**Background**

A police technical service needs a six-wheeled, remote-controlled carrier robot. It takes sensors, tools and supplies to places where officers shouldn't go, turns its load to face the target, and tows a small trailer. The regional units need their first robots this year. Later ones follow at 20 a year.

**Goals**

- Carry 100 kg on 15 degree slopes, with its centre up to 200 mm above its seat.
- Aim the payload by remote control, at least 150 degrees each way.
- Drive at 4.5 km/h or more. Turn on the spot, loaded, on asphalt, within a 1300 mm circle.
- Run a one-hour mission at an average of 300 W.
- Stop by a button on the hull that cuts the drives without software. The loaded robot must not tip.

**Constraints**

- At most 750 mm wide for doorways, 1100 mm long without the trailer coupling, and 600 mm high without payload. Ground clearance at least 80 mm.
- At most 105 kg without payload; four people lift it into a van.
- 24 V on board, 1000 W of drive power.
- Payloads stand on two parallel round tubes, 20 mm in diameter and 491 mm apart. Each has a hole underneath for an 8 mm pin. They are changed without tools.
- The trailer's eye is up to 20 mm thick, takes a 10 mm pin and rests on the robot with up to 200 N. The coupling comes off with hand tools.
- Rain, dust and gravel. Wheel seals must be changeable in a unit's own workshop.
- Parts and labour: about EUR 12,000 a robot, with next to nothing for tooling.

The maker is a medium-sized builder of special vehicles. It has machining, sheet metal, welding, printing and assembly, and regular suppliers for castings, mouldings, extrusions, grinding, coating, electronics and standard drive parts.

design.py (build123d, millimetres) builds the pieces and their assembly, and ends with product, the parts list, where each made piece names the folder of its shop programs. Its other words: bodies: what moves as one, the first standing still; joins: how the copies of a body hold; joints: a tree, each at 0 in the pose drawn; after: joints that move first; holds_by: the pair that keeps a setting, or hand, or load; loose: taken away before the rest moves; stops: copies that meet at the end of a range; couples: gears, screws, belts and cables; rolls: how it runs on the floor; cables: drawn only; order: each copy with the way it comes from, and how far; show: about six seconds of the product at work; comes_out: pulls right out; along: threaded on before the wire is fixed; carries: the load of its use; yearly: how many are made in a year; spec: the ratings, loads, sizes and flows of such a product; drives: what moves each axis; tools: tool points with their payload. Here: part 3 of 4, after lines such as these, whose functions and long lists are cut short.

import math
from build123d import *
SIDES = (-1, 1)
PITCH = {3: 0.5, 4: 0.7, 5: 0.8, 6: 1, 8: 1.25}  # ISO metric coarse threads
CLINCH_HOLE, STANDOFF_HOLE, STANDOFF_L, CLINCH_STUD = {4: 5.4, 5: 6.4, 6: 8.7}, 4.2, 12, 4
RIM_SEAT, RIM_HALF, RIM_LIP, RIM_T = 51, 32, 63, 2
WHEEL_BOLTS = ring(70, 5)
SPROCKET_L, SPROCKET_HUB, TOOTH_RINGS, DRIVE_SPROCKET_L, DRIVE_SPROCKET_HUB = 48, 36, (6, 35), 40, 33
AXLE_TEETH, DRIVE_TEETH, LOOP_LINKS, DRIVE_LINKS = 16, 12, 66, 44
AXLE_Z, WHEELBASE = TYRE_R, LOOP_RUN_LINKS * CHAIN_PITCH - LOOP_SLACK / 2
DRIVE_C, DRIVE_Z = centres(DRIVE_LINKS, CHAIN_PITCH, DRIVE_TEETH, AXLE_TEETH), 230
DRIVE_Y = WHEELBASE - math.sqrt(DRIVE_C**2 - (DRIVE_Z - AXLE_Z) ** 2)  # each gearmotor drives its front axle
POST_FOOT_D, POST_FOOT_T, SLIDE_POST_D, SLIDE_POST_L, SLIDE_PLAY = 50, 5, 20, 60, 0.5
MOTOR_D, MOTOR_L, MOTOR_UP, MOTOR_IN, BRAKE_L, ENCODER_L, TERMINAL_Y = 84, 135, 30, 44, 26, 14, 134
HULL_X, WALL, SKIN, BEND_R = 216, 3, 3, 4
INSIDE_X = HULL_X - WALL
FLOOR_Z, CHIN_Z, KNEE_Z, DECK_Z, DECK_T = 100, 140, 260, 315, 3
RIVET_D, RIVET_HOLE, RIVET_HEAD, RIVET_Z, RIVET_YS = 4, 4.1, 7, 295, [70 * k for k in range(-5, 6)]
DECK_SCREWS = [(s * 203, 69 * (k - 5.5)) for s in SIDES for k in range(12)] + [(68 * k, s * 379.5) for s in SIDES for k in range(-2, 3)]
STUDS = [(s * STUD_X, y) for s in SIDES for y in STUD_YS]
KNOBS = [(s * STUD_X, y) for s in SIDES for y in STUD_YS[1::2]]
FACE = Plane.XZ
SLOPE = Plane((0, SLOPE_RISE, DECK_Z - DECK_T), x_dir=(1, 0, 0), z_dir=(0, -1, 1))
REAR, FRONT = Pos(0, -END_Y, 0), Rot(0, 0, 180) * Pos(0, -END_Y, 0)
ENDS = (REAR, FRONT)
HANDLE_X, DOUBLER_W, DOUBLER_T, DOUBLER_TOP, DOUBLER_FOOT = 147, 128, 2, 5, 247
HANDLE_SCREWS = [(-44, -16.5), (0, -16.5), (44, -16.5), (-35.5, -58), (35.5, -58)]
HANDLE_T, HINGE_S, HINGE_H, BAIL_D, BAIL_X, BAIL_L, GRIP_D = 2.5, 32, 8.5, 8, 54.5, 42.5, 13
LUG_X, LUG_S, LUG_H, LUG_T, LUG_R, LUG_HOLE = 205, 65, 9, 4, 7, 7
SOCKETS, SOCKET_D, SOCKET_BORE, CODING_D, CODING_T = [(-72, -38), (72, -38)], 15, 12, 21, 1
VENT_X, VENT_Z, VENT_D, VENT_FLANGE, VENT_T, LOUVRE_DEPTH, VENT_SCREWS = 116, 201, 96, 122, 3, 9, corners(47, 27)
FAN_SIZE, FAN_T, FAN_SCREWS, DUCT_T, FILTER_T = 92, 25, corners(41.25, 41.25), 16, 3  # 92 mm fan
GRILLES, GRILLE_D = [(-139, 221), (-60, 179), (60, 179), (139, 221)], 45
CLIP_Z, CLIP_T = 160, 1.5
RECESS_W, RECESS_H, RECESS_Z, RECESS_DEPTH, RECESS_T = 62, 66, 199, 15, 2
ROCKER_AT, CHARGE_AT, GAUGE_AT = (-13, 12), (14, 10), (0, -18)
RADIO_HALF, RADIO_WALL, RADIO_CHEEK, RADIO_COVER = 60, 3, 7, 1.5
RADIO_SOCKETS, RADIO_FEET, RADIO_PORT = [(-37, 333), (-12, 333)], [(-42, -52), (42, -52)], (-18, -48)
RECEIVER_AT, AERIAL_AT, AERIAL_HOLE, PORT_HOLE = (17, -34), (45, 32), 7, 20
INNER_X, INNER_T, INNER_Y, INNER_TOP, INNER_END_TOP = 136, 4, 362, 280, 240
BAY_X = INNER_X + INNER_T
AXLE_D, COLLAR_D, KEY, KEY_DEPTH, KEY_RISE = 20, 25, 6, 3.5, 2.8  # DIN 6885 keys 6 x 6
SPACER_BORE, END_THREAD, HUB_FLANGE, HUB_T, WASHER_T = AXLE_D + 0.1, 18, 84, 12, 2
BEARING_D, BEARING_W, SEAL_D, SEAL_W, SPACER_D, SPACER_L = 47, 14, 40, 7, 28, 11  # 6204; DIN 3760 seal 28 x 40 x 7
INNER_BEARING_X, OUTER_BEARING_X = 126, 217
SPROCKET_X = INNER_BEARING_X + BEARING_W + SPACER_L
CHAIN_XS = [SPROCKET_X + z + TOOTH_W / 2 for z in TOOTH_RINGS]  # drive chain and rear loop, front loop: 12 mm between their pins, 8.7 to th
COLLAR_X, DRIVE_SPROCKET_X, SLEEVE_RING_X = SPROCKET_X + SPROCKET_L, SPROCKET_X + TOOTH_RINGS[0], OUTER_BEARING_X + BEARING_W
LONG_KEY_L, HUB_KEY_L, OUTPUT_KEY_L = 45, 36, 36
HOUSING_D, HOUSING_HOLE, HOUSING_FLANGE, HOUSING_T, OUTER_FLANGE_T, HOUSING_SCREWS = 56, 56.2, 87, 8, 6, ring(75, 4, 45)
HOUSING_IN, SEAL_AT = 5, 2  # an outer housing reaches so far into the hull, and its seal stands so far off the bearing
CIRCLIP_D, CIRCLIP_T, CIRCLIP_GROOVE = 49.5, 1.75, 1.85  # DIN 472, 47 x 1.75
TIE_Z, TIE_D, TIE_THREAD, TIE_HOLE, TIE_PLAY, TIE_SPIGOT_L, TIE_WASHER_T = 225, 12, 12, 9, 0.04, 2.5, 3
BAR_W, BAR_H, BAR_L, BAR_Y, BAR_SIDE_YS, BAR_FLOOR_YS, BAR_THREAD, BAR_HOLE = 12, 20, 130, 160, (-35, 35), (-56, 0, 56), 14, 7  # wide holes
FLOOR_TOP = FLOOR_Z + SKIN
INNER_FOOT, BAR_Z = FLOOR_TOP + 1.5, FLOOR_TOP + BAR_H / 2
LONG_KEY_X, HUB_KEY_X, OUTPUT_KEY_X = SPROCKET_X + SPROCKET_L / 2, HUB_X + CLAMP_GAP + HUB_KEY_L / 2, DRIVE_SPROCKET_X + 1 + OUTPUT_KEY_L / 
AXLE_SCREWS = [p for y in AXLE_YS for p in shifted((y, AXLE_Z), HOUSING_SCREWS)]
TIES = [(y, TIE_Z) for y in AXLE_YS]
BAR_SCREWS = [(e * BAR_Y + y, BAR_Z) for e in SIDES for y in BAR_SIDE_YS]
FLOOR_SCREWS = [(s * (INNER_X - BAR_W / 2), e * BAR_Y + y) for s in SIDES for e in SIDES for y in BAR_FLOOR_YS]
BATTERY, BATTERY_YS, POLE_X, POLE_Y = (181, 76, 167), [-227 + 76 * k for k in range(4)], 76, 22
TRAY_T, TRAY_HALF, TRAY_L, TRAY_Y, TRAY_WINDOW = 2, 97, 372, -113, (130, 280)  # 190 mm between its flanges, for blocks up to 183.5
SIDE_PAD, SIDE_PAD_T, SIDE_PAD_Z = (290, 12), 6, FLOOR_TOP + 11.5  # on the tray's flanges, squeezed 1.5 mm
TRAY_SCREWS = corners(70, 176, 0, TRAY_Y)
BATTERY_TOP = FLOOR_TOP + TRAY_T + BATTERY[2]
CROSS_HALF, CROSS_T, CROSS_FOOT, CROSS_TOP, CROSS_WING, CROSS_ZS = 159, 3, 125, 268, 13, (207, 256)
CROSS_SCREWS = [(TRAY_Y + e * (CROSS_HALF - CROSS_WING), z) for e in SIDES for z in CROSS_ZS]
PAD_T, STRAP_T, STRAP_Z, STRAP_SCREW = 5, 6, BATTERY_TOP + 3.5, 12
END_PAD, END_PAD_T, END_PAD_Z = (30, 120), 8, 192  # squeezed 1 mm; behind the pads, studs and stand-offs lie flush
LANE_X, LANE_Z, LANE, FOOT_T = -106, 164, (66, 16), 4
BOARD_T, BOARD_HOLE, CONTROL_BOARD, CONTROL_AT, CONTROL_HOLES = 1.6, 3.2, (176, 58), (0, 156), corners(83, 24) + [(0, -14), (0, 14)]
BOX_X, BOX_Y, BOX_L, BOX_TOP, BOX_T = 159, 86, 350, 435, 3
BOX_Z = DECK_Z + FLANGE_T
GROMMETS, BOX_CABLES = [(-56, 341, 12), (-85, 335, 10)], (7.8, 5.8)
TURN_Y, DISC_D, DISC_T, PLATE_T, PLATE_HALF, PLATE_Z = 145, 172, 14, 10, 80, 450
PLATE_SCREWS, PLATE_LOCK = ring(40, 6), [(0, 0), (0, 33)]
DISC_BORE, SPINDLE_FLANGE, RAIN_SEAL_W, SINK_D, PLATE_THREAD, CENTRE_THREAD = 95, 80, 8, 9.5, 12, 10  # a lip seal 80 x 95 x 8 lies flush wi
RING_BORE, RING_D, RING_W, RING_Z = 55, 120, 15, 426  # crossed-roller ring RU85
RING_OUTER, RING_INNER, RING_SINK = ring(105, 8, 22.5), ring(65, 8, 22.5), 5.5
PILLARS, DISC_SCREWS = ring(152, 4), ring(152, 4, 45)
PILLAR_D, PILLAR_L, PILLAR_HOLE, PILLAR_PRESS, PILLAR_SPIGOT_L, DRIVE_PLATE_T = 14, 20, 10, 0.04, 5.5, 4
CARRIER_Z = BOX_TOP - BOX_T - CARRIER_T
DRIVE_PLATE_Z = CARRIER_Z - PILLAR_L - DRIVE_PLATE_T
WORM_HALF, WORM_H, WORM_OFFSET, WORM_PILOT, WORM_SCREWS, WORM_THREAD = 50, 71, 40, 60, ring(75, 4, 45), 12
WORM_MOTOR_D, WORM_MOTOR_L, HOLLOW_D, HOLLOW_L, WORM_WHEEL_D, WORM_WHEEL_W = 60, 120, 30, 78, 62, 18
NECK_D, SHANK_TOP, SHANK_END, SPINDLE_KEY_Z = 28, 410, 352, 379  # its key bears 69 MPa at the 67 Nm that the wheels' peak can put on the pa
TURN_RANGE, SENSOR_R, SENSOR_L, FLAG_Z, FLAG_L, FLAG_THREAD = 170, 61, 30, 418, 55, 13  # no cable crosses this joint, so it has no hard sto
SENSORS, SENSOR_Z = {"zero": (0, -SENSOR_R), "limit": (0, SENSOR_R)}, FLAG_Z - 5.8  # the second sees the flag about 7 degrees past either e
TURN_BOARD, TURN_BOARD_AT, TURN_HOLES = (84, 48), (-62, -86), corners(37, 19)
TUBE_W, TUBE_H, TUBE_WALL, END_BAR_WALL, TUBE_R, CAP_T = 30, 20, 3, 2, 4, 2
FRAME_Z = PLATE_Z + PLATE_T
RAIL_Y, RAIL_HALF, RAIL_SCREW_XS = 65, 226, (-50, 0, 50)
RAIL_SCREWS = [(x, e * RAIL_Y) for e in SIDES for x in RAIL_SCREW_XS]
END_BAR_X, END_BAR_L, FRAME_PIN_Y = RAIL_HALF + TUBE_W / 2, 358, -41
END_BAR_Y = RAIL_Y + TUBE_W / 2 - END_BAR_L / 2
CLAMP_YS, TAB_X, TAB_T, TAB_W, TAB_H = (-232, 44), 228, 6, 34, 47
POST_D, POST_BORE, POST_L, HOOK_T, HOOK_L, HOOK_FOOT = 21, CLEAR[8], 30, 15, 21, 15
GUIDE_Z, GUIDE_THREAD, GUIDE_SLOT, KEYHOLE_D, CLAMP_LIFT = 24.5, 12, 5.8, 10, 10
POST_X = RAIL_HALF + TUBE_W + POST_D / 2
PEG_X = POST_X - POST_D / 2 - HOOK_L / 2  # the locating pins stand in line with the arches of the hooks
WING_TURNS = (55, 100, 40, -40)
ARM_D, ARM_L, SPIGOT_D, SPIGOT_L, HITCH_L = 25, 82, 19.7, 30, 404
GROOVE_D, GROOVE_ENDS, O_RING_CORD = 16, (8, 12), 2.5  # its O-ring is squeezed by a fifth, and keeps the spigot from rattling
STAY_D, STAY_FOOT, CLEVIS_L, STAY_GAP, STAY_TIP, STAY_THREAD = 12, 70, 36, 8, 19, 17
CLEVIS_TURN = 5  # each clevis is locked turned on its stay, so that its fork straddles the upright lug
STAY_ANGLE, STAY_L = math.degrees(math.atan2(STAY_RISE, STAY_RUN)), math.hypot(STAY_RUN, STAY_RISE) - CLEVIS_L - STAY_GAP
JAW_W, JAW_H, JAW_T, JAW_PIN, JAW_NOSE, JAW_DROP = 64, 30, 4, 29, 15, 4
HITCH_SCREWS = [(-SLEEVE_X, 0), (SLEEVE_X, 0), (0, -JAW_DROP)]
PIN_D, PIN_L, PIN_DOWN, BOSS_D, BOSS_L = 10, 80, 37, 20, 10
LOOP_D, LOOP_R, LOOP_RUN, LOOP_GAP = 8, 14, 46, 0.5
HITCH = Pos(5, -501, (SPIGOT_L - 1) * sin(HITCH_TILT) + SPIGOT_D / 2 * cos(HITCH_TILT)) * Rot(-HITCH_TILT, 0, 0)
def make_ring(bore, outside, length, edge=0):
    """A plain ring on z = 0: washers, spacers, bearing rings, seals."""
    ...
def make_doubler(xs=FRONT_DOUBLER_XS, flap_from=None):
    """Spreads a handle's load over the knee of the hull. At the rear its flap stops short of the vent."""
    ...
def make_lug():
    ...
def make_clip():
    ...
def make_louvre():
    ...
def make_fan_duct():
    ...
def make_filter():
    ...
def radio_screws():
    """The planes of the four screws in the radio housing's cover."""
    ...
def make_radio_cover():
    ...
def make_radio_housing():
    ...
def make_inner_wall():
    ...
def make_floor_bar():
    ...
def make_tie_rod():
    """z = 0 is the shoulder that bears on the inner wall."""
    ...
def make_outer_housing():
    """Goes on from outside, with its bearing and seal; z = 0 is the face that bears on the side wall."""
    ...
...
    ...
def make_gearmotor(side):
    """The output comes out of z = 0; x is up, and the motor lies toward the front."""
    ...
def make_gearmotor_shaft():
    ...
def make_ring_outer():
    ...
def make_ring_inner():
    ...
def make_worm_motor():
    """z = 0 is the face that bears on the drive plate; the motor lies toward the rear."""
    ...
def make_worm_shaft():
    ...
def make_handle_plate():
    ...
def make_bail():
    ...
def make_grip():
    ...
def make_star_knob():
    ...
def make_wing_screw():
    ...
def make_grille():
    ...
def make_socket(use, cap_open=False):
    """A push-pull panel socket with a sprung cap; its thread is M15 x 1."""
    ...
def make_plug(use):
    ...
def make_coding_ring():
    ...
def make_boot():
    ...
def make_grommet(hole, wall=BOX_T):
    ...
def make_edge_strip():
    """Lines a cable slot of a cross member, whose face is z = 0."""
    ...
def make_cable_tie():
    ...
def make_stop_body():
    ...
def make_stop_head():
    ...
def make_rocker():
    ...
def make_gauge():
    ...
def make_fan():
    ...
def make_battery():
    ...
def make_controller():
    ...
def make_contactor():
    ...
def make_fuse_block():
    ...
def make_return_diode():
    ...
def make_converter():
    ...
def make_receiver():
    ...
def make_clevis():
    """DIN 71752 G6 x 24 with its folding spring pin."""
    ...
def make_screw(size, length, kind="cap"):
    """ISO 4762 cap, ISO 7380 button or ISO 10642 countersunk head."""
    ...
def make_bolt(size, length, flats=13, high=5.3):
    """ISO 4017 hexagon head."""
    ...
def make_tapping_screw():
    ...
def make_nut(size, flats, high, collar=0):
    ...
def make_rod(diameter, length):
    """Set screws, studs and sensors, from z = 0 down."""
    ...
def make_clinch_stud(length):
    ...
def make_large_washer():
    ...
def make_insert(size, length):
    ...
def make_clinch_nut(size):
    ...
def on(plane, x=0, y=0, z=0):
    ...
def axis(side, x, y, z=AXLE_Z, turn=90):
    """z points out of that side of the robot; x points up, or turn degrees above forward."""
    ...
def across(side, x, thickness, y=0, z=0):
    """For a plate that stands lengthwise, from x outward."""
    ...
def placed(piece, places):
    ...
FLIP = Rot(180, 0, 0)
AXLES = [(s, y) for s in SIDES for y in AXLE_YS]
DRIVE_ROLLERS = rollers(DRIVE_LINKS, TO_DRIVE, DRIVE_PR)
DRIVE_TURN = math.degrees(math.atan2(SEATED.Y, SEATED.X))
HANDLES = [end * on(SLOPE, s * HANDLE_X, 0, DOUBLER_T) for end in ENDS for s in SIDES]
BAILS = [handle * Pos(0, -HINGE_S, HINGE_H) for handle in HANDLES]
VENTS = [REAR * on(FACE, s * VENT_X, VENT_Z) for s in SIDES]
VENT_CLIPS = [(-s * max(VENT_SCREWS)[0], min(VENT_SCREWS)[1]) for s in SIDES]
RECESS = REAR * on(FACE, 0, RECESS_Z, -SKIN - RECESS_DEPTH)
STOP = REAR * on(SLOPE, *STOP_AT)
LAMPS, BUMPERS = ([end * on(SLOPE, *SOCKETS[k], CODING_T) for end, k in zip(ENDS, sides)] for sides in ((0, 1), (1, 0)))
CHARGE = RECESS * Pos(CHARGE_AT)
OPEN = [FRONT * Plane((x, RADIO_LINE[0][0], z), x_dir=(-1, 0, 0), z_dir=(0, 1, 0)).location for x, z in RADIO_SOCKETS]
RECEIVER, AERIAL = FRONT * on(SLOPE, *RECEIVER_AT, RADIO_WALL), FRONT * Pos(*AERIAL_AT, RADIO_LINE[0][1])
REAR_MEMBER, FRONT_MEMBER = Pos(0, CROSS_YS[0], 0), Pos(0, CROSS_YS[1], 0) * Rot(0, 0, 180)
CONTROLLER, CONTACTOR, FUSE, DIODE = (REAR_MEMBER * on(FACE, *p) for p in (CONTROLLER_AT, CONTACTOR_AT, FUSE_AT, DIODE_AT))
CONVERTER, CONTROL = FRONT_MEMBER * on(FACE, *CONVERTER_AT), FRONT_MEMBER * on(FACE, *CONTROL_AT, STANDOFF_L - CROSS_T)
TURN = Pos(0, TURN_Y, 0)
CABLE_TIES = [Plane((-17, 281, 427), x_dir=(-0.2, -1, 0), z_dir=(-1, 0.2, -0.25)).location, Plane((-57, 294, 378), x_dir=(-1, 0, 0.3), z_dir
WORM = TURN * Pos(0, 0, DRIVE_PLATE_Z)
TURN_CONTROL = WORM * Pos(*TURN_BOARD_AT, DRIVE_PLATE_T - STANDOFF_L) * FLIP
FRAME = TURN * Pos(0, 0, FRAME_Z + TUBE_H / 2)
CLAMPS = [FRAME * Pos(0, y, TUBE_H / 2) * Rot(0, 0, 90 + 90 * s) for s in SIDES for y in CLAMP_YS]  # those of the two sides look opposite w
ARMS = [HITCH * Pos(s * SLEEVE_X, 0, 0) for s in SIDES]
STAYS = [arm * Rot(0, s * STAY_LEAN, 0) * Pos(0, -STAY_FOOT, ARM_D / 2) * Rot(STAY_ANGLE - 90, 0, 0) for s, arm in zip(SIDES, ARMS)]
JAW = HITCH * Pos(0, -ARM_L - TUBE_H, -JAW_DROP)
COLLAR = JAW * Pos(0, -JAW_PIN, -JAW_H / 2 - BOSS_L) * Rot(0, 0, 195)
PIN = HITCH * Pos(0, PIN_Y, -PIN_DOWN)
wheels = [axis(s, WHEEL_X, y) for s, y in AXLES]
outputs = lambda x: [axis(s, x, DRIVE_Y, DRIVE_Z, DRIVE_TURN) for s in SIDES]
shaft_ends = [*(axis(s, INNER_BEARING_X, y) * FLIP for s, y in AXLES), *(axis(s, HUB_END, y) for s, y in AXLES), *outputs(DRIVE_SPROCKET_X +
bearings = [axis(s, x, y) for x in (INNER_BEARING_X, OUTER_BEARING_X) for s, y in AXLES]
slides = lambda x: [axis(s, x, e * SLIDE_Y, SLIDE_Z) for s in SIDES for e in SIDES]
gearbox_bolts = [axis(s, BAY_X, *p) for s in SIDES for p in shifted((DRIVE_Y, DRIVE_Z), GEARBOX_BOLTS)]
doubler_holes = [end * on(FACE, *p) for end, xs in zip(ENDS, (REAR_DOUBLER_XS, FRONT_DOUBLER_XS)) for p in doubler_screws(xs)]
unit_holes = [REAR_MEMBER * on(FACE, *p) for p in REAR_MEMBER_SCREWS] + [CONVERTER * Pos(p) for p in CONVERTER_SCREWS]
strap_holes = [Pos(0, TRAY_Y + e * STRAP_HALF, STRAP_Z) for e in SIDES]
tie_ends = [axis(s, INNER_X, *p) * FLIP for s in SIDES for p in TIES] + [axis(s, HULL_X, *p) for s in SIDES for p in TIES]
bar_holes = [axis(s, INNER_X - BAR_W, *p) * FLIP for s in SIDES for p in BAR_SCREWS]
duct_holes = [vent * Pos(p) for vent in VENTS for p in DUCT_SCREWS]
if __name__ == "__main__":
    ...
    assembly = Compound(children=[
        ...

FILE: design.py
        *placed(make_doubler(), [FRONT * Pos(s * HANDLE_X, 0, 0) for s in SIDES]),  # Front doubler
        *placed(make_lug(), [end * on(SLOPE, s * LUG_X, -LUG_S, DOUBLER_T + LUG_H) * on(Plane.YZ) for end in ENDS for s in SIDES]),  # Lug
        *placed(make_screw(4, 8), [p * Pos(0, 0, DOUBLER_T) for p in doubler_holes]),  # Doubler screw
        *placed(make_clinch_nut(4), [p * Pos(0, 0, -SKIN) * FLIP for p in doubler_holes + [FRONT * on(FACE, 0, CLIP_Z)]]),  # Face nut
        *placed(make_handle_plate(), HANDLES),  # Handle plate
        *placed(make_bail(), BAILS),  # Handle bail
        *placed(make_grip(), BAILS),  # Handle grip
        *placed(make_screw(4, 12), [handle * Pos(*p, HANDLE_T) for handle in HANDLES for p in HANDLE_SCREWS]),  # Handle screw
        *placed(make_louvre(), VENTS),  # Louvre
        *placed(make_filter(), [p * Pos(0, 0, -LOUVRE_DEPTH - FILTER_T) for p in VENTS]),  # Filter mat
        *placed(make_fan_duct(), [p * Pos(0, 0, -SKIN) for p in VENTS]),  # Fan duct
        *placed(make_insert(4, 8), [vent * Pos(*p, -SKIN) for vent in VENTS for p in VENT_SCREWS]),  # Duct insert
        *placed(make_insert(3, 6), [p * Pos(0, 0, -SKIN) for p in duct_holes]),  # Small duct insert
        *placed(make_screw(3, 8, "sunk"), duct_holes),  # Duct screw
        *placed(make_fan(), [p * Pos(0, 0, -SKIN - DUCT_T - FAN_T) for p in VENTS]),  # Fan
        *placed(make_tapping_screw(), [vent * Pos(*p, -SKIN - DUCT_T - FAN_T) * FLIP for vent in VENTS for p in FAN_SCREWS]),  # Fan screw
        *placed(make_screw(4, 14, "button"), [vent * Pos(*p, VENT_T + CLIP_T * (p == clip)) for vent, clip in zip(VENTS, VENT_CLIPS) for p in VENT_SCREWS]),  # Vent screw

        *placed(make_clip(), [vent * Pos(*p, VENT_T) for vent, p in zip(VENTS, VENT_CLIPS)] + [FRONT * on(FACE, 0, CLIP_Z)]),  # Clip
        FRONT * on(FACE, 0, CLIP_Z, CLIP_T) * make_screw(4, 8, "button"),  # Clip screw-1
        *placed(make_grille(), [FRONT * on(FACE, *p) for p in GRILLES]),  # Grille
        STOP * make_stop_body(),  # Stop switch-1
        STOP * make_stop_head(),  # Stop mushroom-1
        STOP * Pos(0, 0, -SKIN) * FLIP * make_nut(22, 26, 5),  # Stop nut-1
        RECESS * Pos(ROCKER_AT) * Rot(0, 0, 90) * make_rocker(),  # Main switch-1
        RECESS * Pos(GAUGE_AT) * make_gauge(),  # Battery gauge-1
        *placed(make_socket("lamp"), LAMPS),  # Lamp socket
        *placed(make_socket("bumper"), BUMPERS),  # Bumper socket
        CHARGE * make_socket("charging"),  # Charging socket-1
        OPEN[0] * make_socket("supply", True),  # Supply socket-1
        OPEN[1] * make_socket("control", True),  # Control socket-1
        *placed(make_coding_ring(), [p * Pos(0, 0, -CODING_T) for p in LAMPS]),  # Yellow coding ring
        *placed(make_coding_ring(), [p * Pos(0, 0, -CODING_T) for p in BUMPERS]),  # Red coding ring
        *placed(make_nut(SOCKET_D, 18, 3), [end * on(SLOPE, *p, -SKIN) * FLIP for end in ENDS for p in SOCKETS] + [CHARGE * Pos(0, 0, -RECESS_T) * FLIP] + [p * Pos(0, 0, -RADIO_WALL) * FLIP for p in OPEN]),  # Socket nut
        OPEN[0] * Pos(0, 0, 6) * make_plug("supply"),  # Supply plug-1
        OPEN[1] * Pos(0, 0, 6) * make_plug("control"),  # Control plug-1
        OPEN[0] * Pos(0, 0, 32) * make_boot(),  # Black boot-1
        OPEN[1] * Pos(0, 0, 32) * make_boot(),  # Green boot-1
        FRONT * make_radio_housing(),  # Radio housing-1
        FRONT * make_radio_cover(),  # Radio cover-1
        AERIAL * make_grommet(AERIAL_HOLE, RADIO_COVER),  # Aerial grommet-1
        *placed(make_insert(3, 6), [FRONT * on(p, 0, 0, -RADIO_COVER) for p in radio_screws()]),  # Cover insert
        *placed(make_screw(3, 8), [FRONT * on(p) for p in radio_screws()]),  # Cover screw
        *placed(make_screw(4, 10), [FRONT * on(SLOPE, *p, RADIO_WALL) for p in RADIO_FEET]),  # Radio screw
        *placed(make_clinch_nut(4), [FRONT * on(SLOPE, *p, -SKIN) * FLIP for p in RADIO_FEET]),  # Radio nut
        FRONT * on(SLOPE, *RADIO_PORT, RADIO_WALL) * make_grommet(PORT_HOLE, SKIN + RADIO_WALL),  # Port grommet-1
        RECEIVER * make_receiver(),  # Receiver-1
        *placed(make_inner_wall(), [across(s, INNER_X, INNER_T) for s in SIDES]),  # Inner wall
        *placed(make_floor_bar(), [Pos(s * (INNER_X - BAR_W / 2), e * BAR_Y, BAR_Z) for s in SIDES for e in SIDES]),  # Floor bar
        *placed(make_ring(5.3, 10, 1), bar_holes),  # Bar washer
        *placed(make_screw(5, 20), [p * Pos(0, 0, 1) for p in bar_holes]),  # Bar screw
        *placed(make_clinch_nut(5), [axis(s, BAY_X, *p) for s in SIDES for p in BAR_SCREWS]),  # Bar nut
        *placed(make_screw(5, 16, "button"), [Pos(*p, FLOOR_Z) * FLIP for p in FLOOR_SCREWS]),  # Floor screw
        *placed(make_screw(5, 12, "button"), [Pos(*p, FLOOR_Z) * FLIP for p in TRAY_SCREWS]),  # Tray screw
        *placed(make_tie_rod(), [axis(s, BAY_X, *p) for s in SIDES for p in TIES]),  # Tie rod
        *placed(make_ring(6.4, 17, TIE_WASHER_T), tie_ends),  # Tie washer
        *placed(make_screw(6, 14, "button"), [p * Pos(0, 0, TIE_WASHER_T) for p in tie_ends]),  # Tie screw
        *placed(make_inner_housing(), [axis(s, INNER_X, y) for s, y in AXLES]),  # Inner housing
        *placed(make_outer_housing(), [axis(s, HULL_X, y) for s, y in AXLES]),  # Outer housing
        *placed(make_screw(6, 12, "button"), [axis(s, BAY_X, *p) for s in SIDES for p in AXLE_SCREWS]),  # Housing screw
        *placed(make_screw(6, 16, "button"), [axis(s, HULL_X + OUTER_FLANGE_T, *p) for s in SIDES for p in AXLE_SCREWS]),  # Flange screw
        *placed(make_clinch_nut(6), [axis(s, INSIDE_X, *p) * FLIP for s in SIDES for p in AXLE_SCREWS]),  # Flange nut
        *placed(make_ring(29.2, BEARING_D, BEARING_W), bearings),  # Bearing outer ring
        *placed(make_ring(AXLE_D, 28.6, BEARING_W), bearings),  # Bearing inner ring
        *placed(make_circlip(), [axis(s, OUTER_BEARING_X - CIRCLIP_T, y) for s, y in AXLES]),  # Circlip
        *placed(make_seal(), [axis(s, SLEEVE_RING_X + SEAL_AT, y) for s, y in AXLES]),  # Shaft seal
        *placed(make_axle(), [axis(s, COLLAR_X, y) for s, y in AXLES]),  # Axle
        *placed(make_short_spacer(), [axis(s, x, y) for x in (SPROCKET_X - SPACER_L, SLEEVE_RING_X) for s, y in AXLES]),  # Short spacer
        *placed(make_sprocket(AXLE_TEETH, SPROCKET_HUB, SPROCKET_L, TOOTH_RINGS), [axis(s, SPROCKET_X, y) for s, y in AXLES]),  # Axle sprocket
        *placed(make_key(LONG_KEY_L), [axis(s, LONG_KEY_X, y) for s, y in AXLES]),  # Long key
        *placed(make_key(OUTPUT_KEY_L), outputs(OUTPUT_KEY_X)),  # Output key
        *placed(make_key(HUB_KEY_L), [axis(s, HUB_KEY_X, y, turn=turn) for turn in (90, 270) for s, y in AXLES]),  # Hub key
        *placed(make_hub(), [p * Pos(0, 0, -RIM_T) for p in wheels]),  # Hub
        *placed(make_large_washer(), shaft_ends),  # End washer
        *placed(make_screw(8, 16), [p * Pos(0, 0, WASHER_T) for p in shaft_ends]),  # End screw
        *placed(make_tyre(), wheels),  # Tyre
        *placed(make_inner_tube(), wheels),  # Inner tube
        *placed(make_inner_rim(), [p * FLIP for p in wheels]),  # Inner rim
        *placed(make_outer_rim(), wheels),  # Outer rim
        *placed(make_screw(8, 16), [wheel * Pos(*p, RIM_T) for wheel in wheels for p in WHEEL_BOLTS]),  # Wheel screw
        axis(-1, INNER_X, DRIVE_Y, DRIVE_Z) * make_gearmotor(-1),  # Left gearmotor-1
        axis(1, INNER_X, DRIVE_Y, DRIVE_Z) * make_gearmotor(1),  # Right gearmotor-1
        *placed(make_gearmotor_shaft(), outputs(INNER_X)),  # Gearmotor shaft
        *placed(make_large_washer(), gearbox_bolts),  # Gearmotor washer
        *placed(make_bolt(8, 20), [p * Pos(0, 0, WASHER_T) for p in gearbox_bolts]),  # Gearmotor screw
        *placed(make_sprocket(DRIVE_TEETH, DRIVE_SPROCKET_HUB, DRIVE_SPROCKET_L), outputs(DRIVE_SPROCKET_X)),  # Drive sprocket
        *placed(make_chain(DRIVE_ROLLERS), [on(Plane.YZ, WHEELBASE, AXLE_Z, s * CHAIN_XS[0]) for s in SIDES]),  # Drive chain
        *placed(make_chain(loop_rollers()), [Pos(s * x, 0, AXLE_Z) * Rot(0, 0, turn) * on(Plane.YZ) for s in SIDES for x, turn in zip(CHAIN_XS, (180, 0))]),  # Axle chain
        *placed(make_wear_tape(), [Pos(s * sum(CHAIN_XS) / 2, 0, FLOOR_TOP) for s in SIDES]),  # Wear tape
        *placed(make_slide_post(), slides(BAY_X)),  # Slide post
        *placed(make_chain_slide(), slides(BAY_X + POST_FOOT_T + SLIDE_PLAY / 2)),  # Chain slide
        *placed(make_large_washer(), slides(BAY_X + SLIDE_POST_L) + slides(INNER_X - WASHER_T)),  # Slide washer
        *placed(make_bolt(8, 80), slides(BAY_X + SLIDE_POST_L + WASHER_T)),  # Slide screw
        *placed(make_nut(8, 13, 6.8, 2.4), [p * FLIP for p in slides(INNER_X - WASHER_T)]),  # Slide nut
        Pos(0, TRAY_Y, FLOOR_TOP) * make_battery_tray(),  # Battery tray-1
        *placed(make_side_pad(), [across(s, TRAY_HALF - TRAY_T - SIDE_PAD_T, SIDE_PAD_T, TRAY_Y, SIDE_PAD_Z) for s in SIDES]),  # Side pad
        *placed(make_nut(5, 8, 4.7, 1.5), [Pos(*p, FLOOR_TOP + TRAY_T) for p in TRAY_SCREWS]),  # Tray nut
        *placed(make_battery(), [Pos(0, y, FLOOR_TOP + TRAY_T) * Rot(0, 0, 180 * k) for k, y in enumerate(BATTERY_YS)]),  # Battery
        Pos(0, TRAY_Y, STRAP_Z - PAD_T) * make_battery_pad(),  # Battery pad-1
        *placed(make_end_pad(), [member * on(FACE, 0, END_PAD_Z, -CROSS_T - END_PAD_T) for member in (REAR_MEMBER, FRONT_MEMBER)]),  # End pad
        Pos(0, TRAY_Y, STRAP_Z) * make_battery_strap(),  # Battery strap-1
        REAR_MEMBER * make_rear_member(),  # Rear cross member-1
        FRONT_MEMBER * make_front_member(),  # Front cross member-1
        *placed(make_edge_strip(), [REAR_MEMBER * on(FACE, LANE_X, LANE_Z), FRONT_MEMBER * on(FACE, -LANE_X, LANE_Z)]),  # Edge strip
        *placed(make_screw(5, 10, "button"), [axis(s, INNER_X - CROSS_T, *p) * FLIP for s in SIDES for p in CROSS_SCREWS]),  # Member screw
        *placed(make_screw(5, 12, "button"), [p * Pos(0, 0, STRAP_T) for p in strap_holes]),  # Strap screw
        *placed(make_clinch_nut(5), [axis(s, BAY_X, *p) for s in SIDES for p in CROSS_SCREWS] + [p * Pos(0, 0, -CROSS_T) * FLIP for p in strap_holes]),  # Member nut
        CONTROLLER * make_controller(),  # Motor controller-1
        CONTACTOR * make_contactor(),  # Contactor-1
        FUSE * make_fuse_block(),  # Fuse block-1
        DIODE * make_return_diode(),  # Return diode-1
        CONVERTER * make_converter(),  # Converter-1
        *placed(make_clinch_stud(15), [p * Pos(0, 0, -CROSS_T) for p in unit_holes]),  # Unit stud
        *placed(make_nut(4, 7, 3.2, 1.8), [p * Pos(0, 0, FOOT_T) for p in unit_holes]),  # Unit nut
        CONTROL * make_control_board(),  # Control board-1
        TURN_CONTROL * make_turntable_board(),  # Turntable board-1
        *placed(make_ring(3, STANDOFF_HOLE, STANDOFF_L), [board * Pos(*p, -STANDOFF_L) for board, mounts in ((CONTROL, CONTROL_HOLES), (TURN_CONTROL, TURN_HOLES)) for p in mounts]),  # Stand-off
        *placed(make_screw(3, 8, "button"), [board * Pos(*p, BOARD_T) for board, mounts in ((CONTROL, CONTROL_HOLES), (TURN_CONTROL, TURN_HOLES)) for p in mounts]),  # Board screw
        Pos(0, BOX_Y, DECK_Z) * make_box_flange(),  # Box flange-1
        Pos(0, BOX_Y, BOX_Z) * make_box_hood(),  # Box hood-1
        *placed(make_box_side(), [across(s, BOX_X - BOX_T, BOX_T, BOX_Y, BOX_Z) for s in SIDES]),  # Box side
        TURN * Pos(0, 0, CARRIER_Z) * make_carrier(),  # Carrier plate-1
        *placed(make_star_knob(), [Pos(*p, BOX_Z) * Rot(0, 0, 30) for p in KNOBS]),  # Star knob
        Pos(GROMMETS[0][0], BOX_Y + BOX_L / 2, GROMMETS[0][1]) * Rot(-90, 0, 0) * make_grommet(GROMMETS[0][2]),  # Large grommet-1
        Pos(GROMMETS[1][0], BOX_Y + BOX_L / 2, GROMMETS[1][1]) * Rot(-90, 0, 0) * make_grommet(GROMMETS[1][2]),  # Small grommet-1
        *placed(make_cable_tie(), CABLE_TIES),  # Cable tie
        TURN * Pos(0, 0, BOX_TOP) * make_disc(),  # Turntable disc-1
        *placed(make_screw(6, 20), [TURN * Pos(*p, CARRIER_Z) * FLIP for p in DISC_SCREWS]),  # Disc screw
        TURN * Pos(0, 0, RING_Z + RING_W) * make_seal(SPINDLE_FLANGE, DISC_BORE, RAIN_SEAL_W),  # Rain seal-1
        TURN * Pos(0, 0, RING_Z) * make_ring_outer(),  # Slewing outer ring-1
        TURN * Pos(0, 0, RING_Z) * make_ring_inner(),  # Slewing inner ring-1
        *placed(make_screw(5, 16), [TURN * Pos(*p, RING_Z + RING_SINK) * FLIP for p in RING_OUTER] + [TURN * Pos(*p, PLATE_Z - RING_SINK) for p in RING_INNER]),  # Ring screw
        TURN * Pos(0, 0, RING_Z + RING_W) * make_spindle(),  # Spindle-1
        TURN * Pos(0, 0, SPINDLE_KEY_Z) * make_key(LONG_KEY_L),  # Spindle key-1
        TURN * on(FACE, 0, FLAG_Z, SENSOR_R - 3) * make_screw(6, FLAG_L),  # Flag screw-1
        WORM * make_drive_plate(),  # Drive plate-1
        *placed(make_drive_pillar(), [TURN * Pos(*p, CARRIER_Z) for p in PILLARS]),  # Drive pillar
        *placed(make_screw(6, 45), [WORM * Pos(p) * FLIP for p in PILLARS]),  # Pillar screw
        WORM * make_worm_motor(),  # Worm gearmotor-1
        WORM * Pos(0, 0, -(WORM_H + HOLLOW_L) / 2) * make_worm_shaft(),  # Worm shaft-1
        *placed(make_screw(6, 14), [WORM * Pos(*p, DRIVE_PLATE_T) for p in WORM_SCREWS]),  # Worm screw
        *placed(make_rod(8, SENSOR_L), [TURN * Pos(*p, SENSOR_Z) for p in SENSORS.values()]),  # Limit sensor
        *placed(make_nut(8, 13, 4), [TURN * Pos(*p, DRIVE_PLATE_Z) * FLIP for p in SENSORS.values()]),  # Sensor nut
        TURN * Pos(0, 0, PLATE_Z) * make_top_plate(),  # Top plate-1
        *placed(make_screw(5, 20), [TURN * Pos(*p, FRAME_Z) for p in PLATE_SCREWS]),  # Plate screw
        *placed(make_screw(6, 16), [TURN * Pos(*p, FRAME_Z) for p in PLATE_LOCK]),  # Centre screw
        *placed(make_rail(), [FRAME * Pos(0, e * RAIL_Y, 0) for e in SIDES]),  # Frame rail
        *placed(make_rail_bush(), [FRAME * Pos(*p, -TUBE_H / 2) for p in RAIL_SCREWS]),  # Rail bush
        *placed(make_screw(5, 30), [FRAME * Pos(*p, TUBE_H / 2) for p in RAIL_SCREWS]),  # Rail screw
        *placed(make_end_bar(), [FRAME * Pos(s * END_BAR_X, END_BAR_Y, 0) * Rot(0, 90 - 90 * s, 0) for s in SIDES]),  # Frame end bar
        *placed(make_locating_pin(), [FRAME * Pos(s * PEG_X, FRAME_PIN_Y, TUBE_H / 2) for s in SIDES]),  # Locating pin
        *placed(make_tube_cap(), [FRAME * Pos(s * END_BAR_X, END_BAR_Y + e * END_BAR_L / 2, 0) * Rot(-90 * e, 0, 0) for s in SIDES for e in SIDES] + [HITCH * axis(s, HITCH_L / 2, -ARM_L - TUBE_H / 2, 0) for s in SIDES]),  # Tube cap
        *placed(make_clamp_tab(), [p * across(-1, TAB_X, TAB_T) for p in CLAMPS]),  # Clamp tab
        *placed(make_clamp_nut(), [p * Pos(-POST_X, 0, -TUBE_H) for p in CLAMPS]),  # Clamp nut
        *placed(make_clamp_sleeve(), [p * Pos(-POST_X, 0, 0) for p in CLAMPS]),  # Clamp sleeve
        *placed(make_clamp_hook(), [p * on(FACE, POST_D / 2 - POST_X) for p in CLAMPS]),  # Clamp hook
        *placed(make_screw(5, 16), [p * on(Plane.YZ, 0, GUIDE_Z, 0.2 - TAB_X) for p in CLAMPS]),  # Guide screw
        *placed(make_wing_screw(), [p * Pos(-POST_X, 0, POST_L) * Rot(0, 0, a) for p, a in zip(CLAMPS, WING_TURNS)]),  # Wing screw
        HITCH * Pos(0, -ARM_L - TUBE_H / 2, 0) * make_hitch_bar(),  # Hitch bar-1
        *placed(make_hitch_bush(), [HITCH * on(FACE, *p, ARM_L) for p in HITCH_SCREWS]),  # Hitch bush
        *placed(make_hitch_arm(), [p * Rot(-90, 0, 0) for p in ARMS]),  # Hitch arm
        *placed(make_o_ring(), [p * on(FACE, 0, 0, -sum(GROOVE_ENDS) / 2) for p in ARMS]),  # Spigot O-ring
        *placed(make_ring(8.4, 16, 1.6), [p * on(FACE, 0, 0, ARM_L + TUBE_H) for p in ARMS]),  # Hitch washer
        *placed(make_screw(8, 35), [p * on(FACE, 0, 0, ARM_L + TUBE_H + 1.6) for p in ARMS] + [JAW * on(FACE, 0, 0, JAW_T)]),  # Hitch screw
        JAW * on(FACE, 0, 0, -TUBE_H) * FLIP * make_nut(8, 13, 6.8, 2.4),  # Jaw nut-1
        *placed(make_stay(), STAYS),  # Stay
        *placed(make_nut(6, 10, 5.2), [p * Pos(0, 0, STAY_L + STAY_GAP) * FLIP for p in STAYS]),  # Stay nut
        *placed(make_clevis(), [p * Pos(0, 0, STAY_L + STAY_GAP) * Rot(0, 0, -s * CLEVIS_TURN) for s, p in zip(SIDES, STAYS)]),  # Clevis
        *placed(make_jaw_plate(), [JAW * Pos(0, 0, z) for z in (JAW_H / 2 - JAW_T, -JAW_H / 2)]),  # Jaw plate
        JAW * on(FACE) * make_jaw_back(),  # Jaw back-1
        JAW * Pos(0, -JAW_PIN, JAW_H / 2) * make_pin_guide(),  # Pin guide-1
        COLLAR * make_pin_collar(),  # Pin collar-1
        COLLAR * on(Plane.YZ, 0, BOSS_L / 2, PIN_D / 2 + 8) * make_screw(5, 8),  # Pin screw-1
        PIN * make_hitch_pin(),  # Hitch pin-1
        PIN * Pos(0, 0, PIN_L + LOOP_D / 2) * Rot(0, 0, -30) * make_pin_loop(),  # Pin loop-1
    ])


# ---------------------------------------------------------------- the product's lists


def of(name, *numbers):
    return [f"{name}-{k}" for k in numbers]


def share(name, index, each=1):
    """The copies of a piece that belong to one of several like places."""
    return of(name, *range(index * each + 1, (index + 1) * each + 1))


def every(name, count):
    return share(name, 0, count)


def joined(how, first, second):
    """Joins two lists of copies in pairs, or each of the first to the one of the second."""
    return [[a, second[k * len(second) // len(first)], how] for k, a in enumerate(first)]


def put(copies, way=None, travel=40):
    return {"put": copies} | ({"from": [round(v, 6) for v in Vector(way)], "travel": travel} if way is not None else {})


def lead(copies, *moves):
    """Puts copies by several straight moves, listed from their place outward."""
    return {"put": copies, "path": [[round(v, 4) for v in Vector(move)] for move in moves]}


def group(name, *steps):
    return {"group": name, "steps": list(steps)}


def facing(place, local=(0, 0, 1)):
    """Where a direction of a piece points once it is placed."""
    return (place * Pos(local)).position - place.position


def spot(place, *local):
    return (place * Pos(*local)).position


def made(material, finish, *names, **more):
    return {name: {"folder": name.lower().replace(" ", "_"), "material": material, "finish": finish} | more for name in names}


def bought(what, finish, material, grams, *threads, **more):
    return {"bought": what, "finish": finish, "material": material, "grams": grams} | ({"threads": list(threads)} if threads else {}) | more


def standard(what, *names, finish="stainless steel"):
    return {name: {"bought": what, "finish": finish} for name in names}


def thread(size, start, end, at=(0, 0), male=False, pitch=None):
    return {"male": male, "d": size, "pitch": pitch or PITCH[size], "from": [*at, start], "to": [*at, end]}


UPWARD, DOWNWARD, AHEAD, BEHIND = (0, 0, 1), (0, 0, -1), (0, 1, 0), (0, -1, 0)
SIDE_NAMES = ("left", "right")
WHEELS = [f"{side} {place} wheel" for side in SIDE_NAMES for place in ("rear", "middle", "front")]
CORNERS = [f"{end} {side}" for end in ("rear", "front") for side in SIDE_NAMES]
CLAMP_NAMES = [f"{side} {end} clamp" for side in SIDE_NAMES for end in ("rear", "front")]
DOUBLERS = ["Left doubler-1", "Right doubler-1", *every("Front doubler", 2)]
END_PLATES, MEMBERS, GEARMOTORS = ["Rear plate-1", "Front plate-1"], ["Rear cross member-1", "Front cross member-1"], ["Left gearmotor-1", "Right gearmotor-1"]
SLOPE_WAYS, END_WAYS = [facing(end * on(SLOPE)) for end in ENDS], (BEHIND, AHEAD)
HITCH_UP, HITCH_BACK = facing(HITCH), facing(HITCH, BEHIND)
OUT_OF_HULL, TRIP = (0, 0, 260), 600


def wheel_unit(k):
    return share("Tyre", k) + share("Inner tube", k) + share("Inner rim", k) + share("Outer rim", k)

def wheel_body(k):
    pairs = [copy for name in ("Bearing inner ring", "Short spacer", "Hub key", "End washer", "End screw") for copy in of(name, k + 1, k + 7)]
    return share("Axle", k) + share("Long key", k) + share("Axle sprocket", k) + pairs + share("Hub", k) + wheel_unit(k) + share("Wheel screw", k, len(WHEEL_BOLTS))


def bearing(k):
    return share("Bearing outer ring", k) + share("Bearing inner ring", k)


def side_drive(n):
    """One side's drive is built on its inner wall, lowered into the hull and slid out onto its tie rods' spigots. The outer bearings follow one by one from outside, and the floor bars last."""
    out, inward, axles = Vector(SIDES[n], 0, 0), Vector(-SIDES[n], 0, 0), range(3 * n, 3 * n + 3)
    steps = [put(share("Inner wall", n)), put(share("Member nut", n, 4) + share("Bar nut", n, 4), out, 15), put(share("Tie rod", n, 3), out), put(share("Tie washer", n, 3), inward), put(share("Tie screw", n, 3), inward),
             put(share("Inner housing", n, 3), inward), put(share("Housing screw", n, 12), out),
             put([GEARMOTORS[n], *share("Gearmotor shaft", n)], inward, 80), put(share("Gearmotor washer", n, 4), out), put(share("Gearmotor screw", n, 4), out), put(share("Output key", n), facing(axis(SIDES[n], 0, 0, 0, DRIVE_TURN), (1, 0, 0)), 10),
             put(share("Drive sprocket", n), out, 60), put(share("End washer", 12 + n), out), put(share("End screw", 12 + n), out)]
    for k in axles:
        steps += [group(f"axle {k + 1}", put(share("Axle", k)), put(share("Long key", k), UPWARD, 10), *[put(copies, inward, 100) for copies in (share("Axle sprocket", k), share("Short spacer", k), bearing(k))],
                        put(share("End washer", k), inward), put(share("End screw", k), inward)), put([f"@axle {k + 1}"], out, 100)]
    steps += [*[put(share(name, n, 2), out, 90) for name in ("Slide post", "Chain slide", "Slide washer", "Slide screw")], put(share("Slide washer", 2 + n, 2), inward, 25), put(share("Slide nut", n, 2), inward, 25),
              *[{"put": [chain], "in_place": "wound"} for chain in share("Drive chain", n) + share("Axle chain", n, 2)]]
    name = f"{SIDE_NAMES[n]} drive"
    steps = [lead(share("Wear tape", n), (0, 0, 8), inward * 60, OUT_OF_HULL), group(name, *steps), lead([f"@{name}"], inward * 96, OUT_OF_HULL), put(share("Tie washer", 2 + n, 3), out), put(share("Tie screw", 2 + n, 3), out)]
    for k in axles:
        steps += [group(f"outer bearing {k + 1}", put(share("Outer housing", k)), put(bearing(k + 6), inward), put(share("Circlip", k), inward), put(share("Shaft seal", k), out)), put([f"@outer bearing {k + 1}"], out, 80)]
    return steps + [put(share("Flange screw", n, 12), out), put(share("Short spacer", 2 + n, 3), out, 60),
                    lead(share("Floor bar", n, 2), inward * 110, OUT_OF_HULL), put(share("Floor screw", n, 6), DOWNWARD), *[lead(share(name, n, 4), inward * 100, OUT_OF_HULL) for name in ("Bar washer", "Bar screw")]]


def hull_steps():
    steps = [put(["Floor-1"])]
    for n, way in enumerate(END_WAYS):
        recess = [group("recess", put(["Recess tray-1"]), put(["Recess cheek-1"], (-1, 0, 0)), put(["Recess cheek-2"], (1, 0, 0))), put(["@recess"], AHEAD)] if n == 0 else []
        nuts = [put(share("Face nut", n, 4) + of("Face nut", 9) * n, -Vector(way), 4), put(share("Clinch nut", n, 10) + every("Radio nut", 2) * n, -SLOPE_WAYS[n], 15)]
        steps += [group(f"hull end {n + 1}", put([END_PLATES[n]]), *nuts, put(share("Socket sleeve", n, 2), way, 50), *recess), put([f"@hull end {n + 1}"], way)]
    for n, s in enumerate(SIDES):
        name, out = f"{SIDE_NAMES[n]} wall", Vector(s, 0, 0)
        steps += [group(name, put(share("Side wall", n)), put(share("Flange nut", n, 12) + share("Ledge", n), -out, 15), put(share("Ledge rivet", n, len(RIVET_YS)), out, 15)), put([f"@{name}"], out)]
    steps += [put(["Deck rim-1"], UPWARD), put(every("Deck stud", len(STUDS)), UPWARD), put(every("Lock screw", 4), DOWNWARD, 15)]
    for n, way in enumerate(SLOPE_WAYS):
        steps += [put(share("Yellow coding ring", n) + share("Red coding ring", n), way), put(share("Lamp socket", n) + share("Bumper socket", n), way), lead(share("Socket nut", n, 2), -way * 25, Vector(END_WAYS[n]) * -90, OUT_OF_HULL), put(share("Red plug", n, 2), END_WAYS[n])]
    steps += [put(["Stop switch-1", "Stop mushroom-1"], SLOPE_WAYS[0], 50), lead(["Stop nut-1"], SLOPE_WAYS[0] * -45, (0, 90, 0), OUT_OF_HULL),
              put(["Main switch-1", "Battery gauge-1", "Charging socket-1"], BEHIND, 50), lead(["Socket nut-5"], (0, 110, 0), OUT_OF_HULL), put(every("Grille", 4), AHEAD),
              put(["Clip-3"], AHEAD), put(["Clip screw-1"], AHEAD)]
    for n in range(2):
        steps += [group(f"fan {n + 1}", put(share("Fan duct", n)), put(share("Duct insert", n, 4) + share("Small duct insert", n, 2), BEHIND), put(share("Fan", n), AHEAD), put(share("Fan screw", n, 4), AHEAD, 50)),
                  lead([f"@fan {n + 1}"], (0, 8, 0), (0, 0, -4), (0, 80, 0), OUT_OF_HULL), put(share("Duct screw", n, 2), BEHIND)]
    return steps + [put(every("Filter mat", 2), BEHIND), put(every("Louvre", 2), BEHIND), put(every("Clip", 2), BEHIND), put(every("Vent screw", 8), BEHIND)]


def electric_steps():
    return [group("tray", put(["Battery tray-1"]), put(["Side pad-1"], (1, 0, 0)), put(["Side pad-2"], (-1, 0, 0))), lead(["@tray"], (0, -12, 0), OUT_OF_HULL), put(every("Tray screw", 4), DOWNWARD), put(every("Tray nut", 4), UPWARD),
            group("power panel", put(["Rear cross member-1"]), put(["Member nut-9"], DOWNWARD), put(every("Unit stud", 10), AHEAD), put(["End pad-1"], AHEAD), put(["Edge strip-1"], BEHIND),
                  put(["Motor controller-1", "Contactor-1", "Fuse block-1", "Return diode-1"], BEHIND), put(every("Unit nut", 10), BEHIND, 60)), put(["@power panel"], UPWARD, 220),
            group("control panel", put(["Front cross member-1"]), put(["Member nut-10"], DOWNWARD), put(every("Stand-off", 6) + of("Unit stud", 11, 12), BEHIND), put(["End pad-2"], BEHIND),
                  put(["Edge strip-2", "Converter-1", "Control board-1"], AHEAD), put(of("Unit nut", 11, 12) + every("Board screw", 6), AHEAD)),
            lead(["@control panel"], (0, -14, 0), OUT_OF_HULL),
            put(share("Member screw", 0, 4), (1, 0, 0)), put(share("Member screw", 1, 4), (-1, 0, 0)), *[put([copy], UPWARD, 230) for copy in of("Battery", 1, 4, 2, 3)],  # the end blocks first: the last block's round foot then presses them into their pads
            group("strap", put(["Battery strap-1"]), put(["Battery pad-1"], DOWNWARD)), put(["@strap"], UPWARD, 60), put(every("Strap screw", 2), UPWARD)]


def wheel_steps():
    steps = [put(share("Hub key", n, 6), way, 10) for n, way in enumerate((UPWARD, DOWNWARD))]
    for n, s in enumerate(SIDES):
        out = (s, 0, 0)
        steps += [put(share("Hub", n, 3), out, 60), put(share("End washer", 2 + n, 3), out), put(share("End screw", 2 + n, 3), out)]
        steps += [put(wheel_unit(k), out, 80) for k in range(3 * n, 3 * n + 3)] + [put(share("Wheel screw", n, 3 * len(WHEEL_BOLTS)), out, 70)]
    return steps


def deck_steps():
    steps = []
    for n, bracket in enumerate(("Low bracket", "High bracket")):
        steps += [group(f"bow {n + 1}", put(share("Bow tube", n)), put(of(bracket, 1), (1, 0, 0)), put(of(bracket, 2), (-1, 0, 0))), put([f"@bow {n + 1}"], UPWARD)]
    steps = [put(["Deck shim-1", "Deck gasket-1"], UPWARD), group("deck", put(["Deck-1"]), put(of("Clinch nut", *range(21, 29)), DOWNWARD), *steps, put(every("Bow screw", 8), UPWARD)), put(["@deck"], UPWARD),
             put(every("Deck screw", len(DECK_SCREWS)), UPWARD)]
    for k, corner in enumerate(CORNERS):
        way = SLOPE_WAYS[k // 2]
        steps += [group(f"{corner} doubler", put([DOUBLERS[k]]), put(share("Lug", k), way)), put([f"@{corner} doubler"], END_WAYS[k // 2]), put(share("Doubler screw", k, 2), END_WAYS[k // 2]),
                  put(share("Handle plate", k) + share("Handle bail", k) + share("Handle grip", k), way), put(share("Handle screw", k, 5), way)]
    slant, way = facing(FRONT * on(radio_screws()[0])), SLOPE_WAYS[1]
    return steps + [group("radio", put(["Radio housing-1"]), put(of("Cover insert", 1, 2), slant), put(of("Cover insert", 3, 4), AHEAD), put(["Supply socket-1", "Control socket-1"], BEHIND), put(of("Socket nut", 6, 7), AHEAD), put(["Receiver-1"], way, 60)),
                    put(["@radio"], way), put(every("Radio screw", 2) + ["Port grommet-1"], way, 60), put(["Radio cover-1"], way), put(["Aerial grommet-1"], UPWARD), put(of("Cover screw", 1, 2), slant), put(of("Cover screw", 3, 4), AHEAD)]


def frame_steps():
    steps = [put(["Frame end bar-1"]), put(every("Frame rail", 2), (1, 0, 0)), put(["Frame end bar-2"], (1, 0, 0)), put(of("Tube cap", 1, 3), BEHIND), put(of("Tube cap", 2, 4), AHEAD), put(every("Clamp tab", 4) + every("Locating pin", 2), UPWARD), put(every("Rail bush", 6), DOWNWARD)]
    steps += [put(share("Clamp nut", n, 2), (s, 0, 0)) for n, s in enumerate(SIDES)]
    for k, name in enumerate(CLAMP_NAMES):
        out = Vector(SIDES[k // 2], 0, 0)
        steps += [group(name, put(share("Clamp hook", k)), put(share("Clamp sleeve", k), out), put(share("Guide screw", k), -out)), lead([f"@{name}"], (0, 0, CLAMP_LIFT), out * 40)]
    return steps + [put(every("Wing screw", 4), UPWARD, 60)]


def box_steps():
    bearing_steps = [put(["Turntable disc-1"]), put(["Slewing outer ring-1", "Slewing inner ring-1"], DOWNWARD), put(every("Ring screw", 8), DOWNWARD), put(["Rain seal-1"], UPWARD),
                     put(["Spindle-1"], UPWARD, 110), put(share("Ring screw", 1, 8), UPWARD), put(["Spindle key-1"], (1, 0, 0), 10)]
    drive_steps = [put(["Drive plate-1"]), put(every("Stand-off", 10)[6:], UPWARD), put(["Worm gearmotor-1", "Worm shaft-1"], DOWNWARD), put(every("Worm screw", 4), UPWARD),
                   put(every("Limit sensor", 2), DOWNWARD), put(every("Sensor nut", 2), DOWNWARD), put(["Turntable board-1"], DOWNWARD), put(every("Board screw", 10)[6:], DOWNWARD)]
    return [group("box", put(["Box hood-1"]), put(["Carrier plate-1"], DOWNWARD, 130), put(["Box side-1"], (-1, 0, 0)), put(["Box side-2"], (1, 0, 0)), put(["Box flange-1"], DOWNWARD), put(["Large grommet-1", "Small grommet-1"], AHEAD),
                  group("slewing head", *bearing_steps), put(["@slewing head"], UPWARD, 100), put(every("Disc screw", 4), DOWNWARD, 130), lead(["Flag screw-1"], (0, -20, 0), (0, 0, -120)), put(every("Drive pillar", 4), DOWNWARD, 130),
                  group("worm drive", *drive_steps), put(["@worm drive"], DOWNWARD, 130), put(every("Pillar screw", 4), DOWNWARD, 130),
                  put(["Top plate-1"], UPWARD), put(every("Plate screw", 6) + every("Centre screw", 2), UPWARD), group("frame", *frame_steps()), put(["@frame"], UPWARD), put(every("Rail screw", 6), UPWARD)),
            put(["@box"], UPWARD), put(every("Star knob", 4), UPWARD),
            put(["Supply plug-1", "Black boot-1"], BEHIND, 16), put(["Control plug-1", "Green boot-1"], BEHIND, 16), {"put": every("Cable tie", 2), "in_place": "tied"}]


def hitch_steps():
    steps = [put(["Hitch bar-1"]), put(every("Hitch bush", 3), HITCH_BACK), put(["Tube cap-5"], (-1, 0, 0)), put(["Tube cap-6"], (1, 0, 0))]
    for k, stay in enumerate(STAYS):
        way = facing(stay)
        steps += [group(f"hitch arm {k + 1}", put(share("Hitch arm", k)), put(share("Stay", k), way), put(share("Stay nut", k), way), put(share("Clevis", k), way), {"put": share("Spigot O-ring", k), "in_place": "opened"}),
                  put([f"@hitch arm {k + 1}"], -HITCH_BACK), put(share("Hitch washer", k), HITCH_BACK), put(share("Hitch screw", k), HITCH_BACK)]
    steps += [group("jaw", put(["Jaw back-1"]), put(["Jaw plate-1"], HITCH_UP), put(["Jaw plate-2"], -HITCH_UP), put(["Pin guide-1"], HITCH_UP), put(["Pin collar-1"], -HITCH_UP)), put(["@jaw"], HITCH_BACK), put(["Hitch screw-3"], HITCH_BACK, 80), put(["Jaw nut-1"], -HITCH_BACK),
              group("pin", put(["Hitch pin-1"]), put(["Pin loop-1"], HITCH_UP)), put(["@pin"], HITCH_UP, 80), put(["Pin screw-1"], facing(COLLAR, (1, 0, 0)), 15)]
    return [group("hitch", *steps), put(["@hitch"], UPWARD)]


def copies_in(steps):
    return [copy for step in steps for copy in (copies_in(step["steps"]) if "group" in step else step["put"]) if copy[0] != "@"]


def cable(diameter, colour, *points, bend=3.6, loop=()):
    """A cable on the hull, laid through these corners, each rounded to bend diameters; loop: points and directions of a free bow before them."""
    points = [Vector(p) for p in points]
    ways = [(b - a).normalized() for a, b in zip(points, points[1:])]
    through = [(Vector(p), Vector(way).normalized()) for p, way in loop] + [(points[0], ways[0])]
    for corner, before, after in zip(points[1:], ways, ways[1:]):
        reach = bend * diameter * math.tan(math.radians(before.get_angle(after)) / 2)
        if (corner - before * reach - through[-1][0]).dot(before) > 1:
            through.append((corner - before * reach, before))
        through.append((corner + after * reach, after))
    if (points[-1] - through[-1][0]).dot(ways[-1]) < 1:
        through.pop()
    through.append((points[-1], ways[-1]))
    return {"d": diameter, "finish": f"{colour} rubber", "through": [["hull", [round(v, 2) for v in p], [round(v, 4) for v in way]] for p, way in through]}


def power_cables():
    z, over, back = BATTERY_TOP + 8, 292, -362
    pole = lambda s, k: Vector(s * POLE_X, BATTERY_YS[k] + POLE_Y * (-1) ** k, z)
    terminal = lambda k: spot(CONTROLLER, 14 * k - 35, 32, 44)
    behind = lambda p, y=back: Vector(p.X, y, p.Z)
    above = lambda p, y: Vector(p.X, y, over)
    loop = lambda a, b: (a, behind(a), behind(b), b)
    fuse_in, fuse_out, switch_in, switch_out = (spot(unit, 0, y, 56) for unit, y in ((FUSE, 15), (FUSE, -15), (CONTACTOR, -15), (CONTACTOR, 15)))
    cables = [cable(6.5, "black", pole(1, k) + Vector(0, 7), pole(1, k + 1) - Vector(0, 7)) for k in (0, 2)]
    for k, s, colour in ((0, -1, "red"), (1, 1, "black")):
        a, b = pole(-1, k), pole(-1, k + 2)
        cables.append(cable(6.5, colour, a + Vector(5 * s, 5), a + Vector(20 * s, 20), b + Vector(20 * s, -20), b + Vector(5 * s, -5)))
    plus, minus = pole(-1, 0), pole(-1, 1)
    cables += [cable(6.5, "red", plus - Vector(0, 7), behind(plus), behind(fuse_in), fuse_in), cable(6.5, "red", *loop(fuse_out, switch_in)), cable(6.5, "red", *loop(switch_out, terminal(0))),
               cable(6.5, "black", minus + Vector(5, -5), (-45, -205, over - 6), (terminal(1).X, -225, over - 6), above(terminal(1), back), behind(terminal(1)), terminal(1))]
    anode, cathode = (spot(DIODE, 0, y, 16) for y in (-6.5, 6.5))
    side_in, top_out = spot(CONTACTOR, -7, -15, 51), spot(CONTACTOR, 0, 22, 51)
    level = lambda p: Vector(p.X, side_in.Y, p.Z)
    cables += [cable(4, "red", anode, level(anode), top_out + Vector(0, 0, 18), top_out), cable(4, "red", cathode, level(cathode), level(cathode) - Vector(9, 0, 30), side_in - Vector(20, 0, 0), side_in)]
    for k, colour in enumerate(("red", "black", "red", "black")):
        s, start = SIDES[k // 2], terminal(k + 2)
        lane, end = s * 36 + 4 * SIDES[k % 2], Vector(s * (INNER_X - MOTOR_IN - 15), DRIVE_Y + TERMINAL_Y - 7 * SIDES[1 - k % 2], DRIVE_Z + MOTOR_UP - MOTOR_D / 2 - 9)
        cables.append(cable(5.5, colour, start, behind(start), (start.X, back, over + 4), (start.X, -170 + 20 * k, over + 4), (lane, 20 * k - 40, over + 4), (lane, end.Y, over + 4), (lane, end.Y, end.Z), end))
    return cables
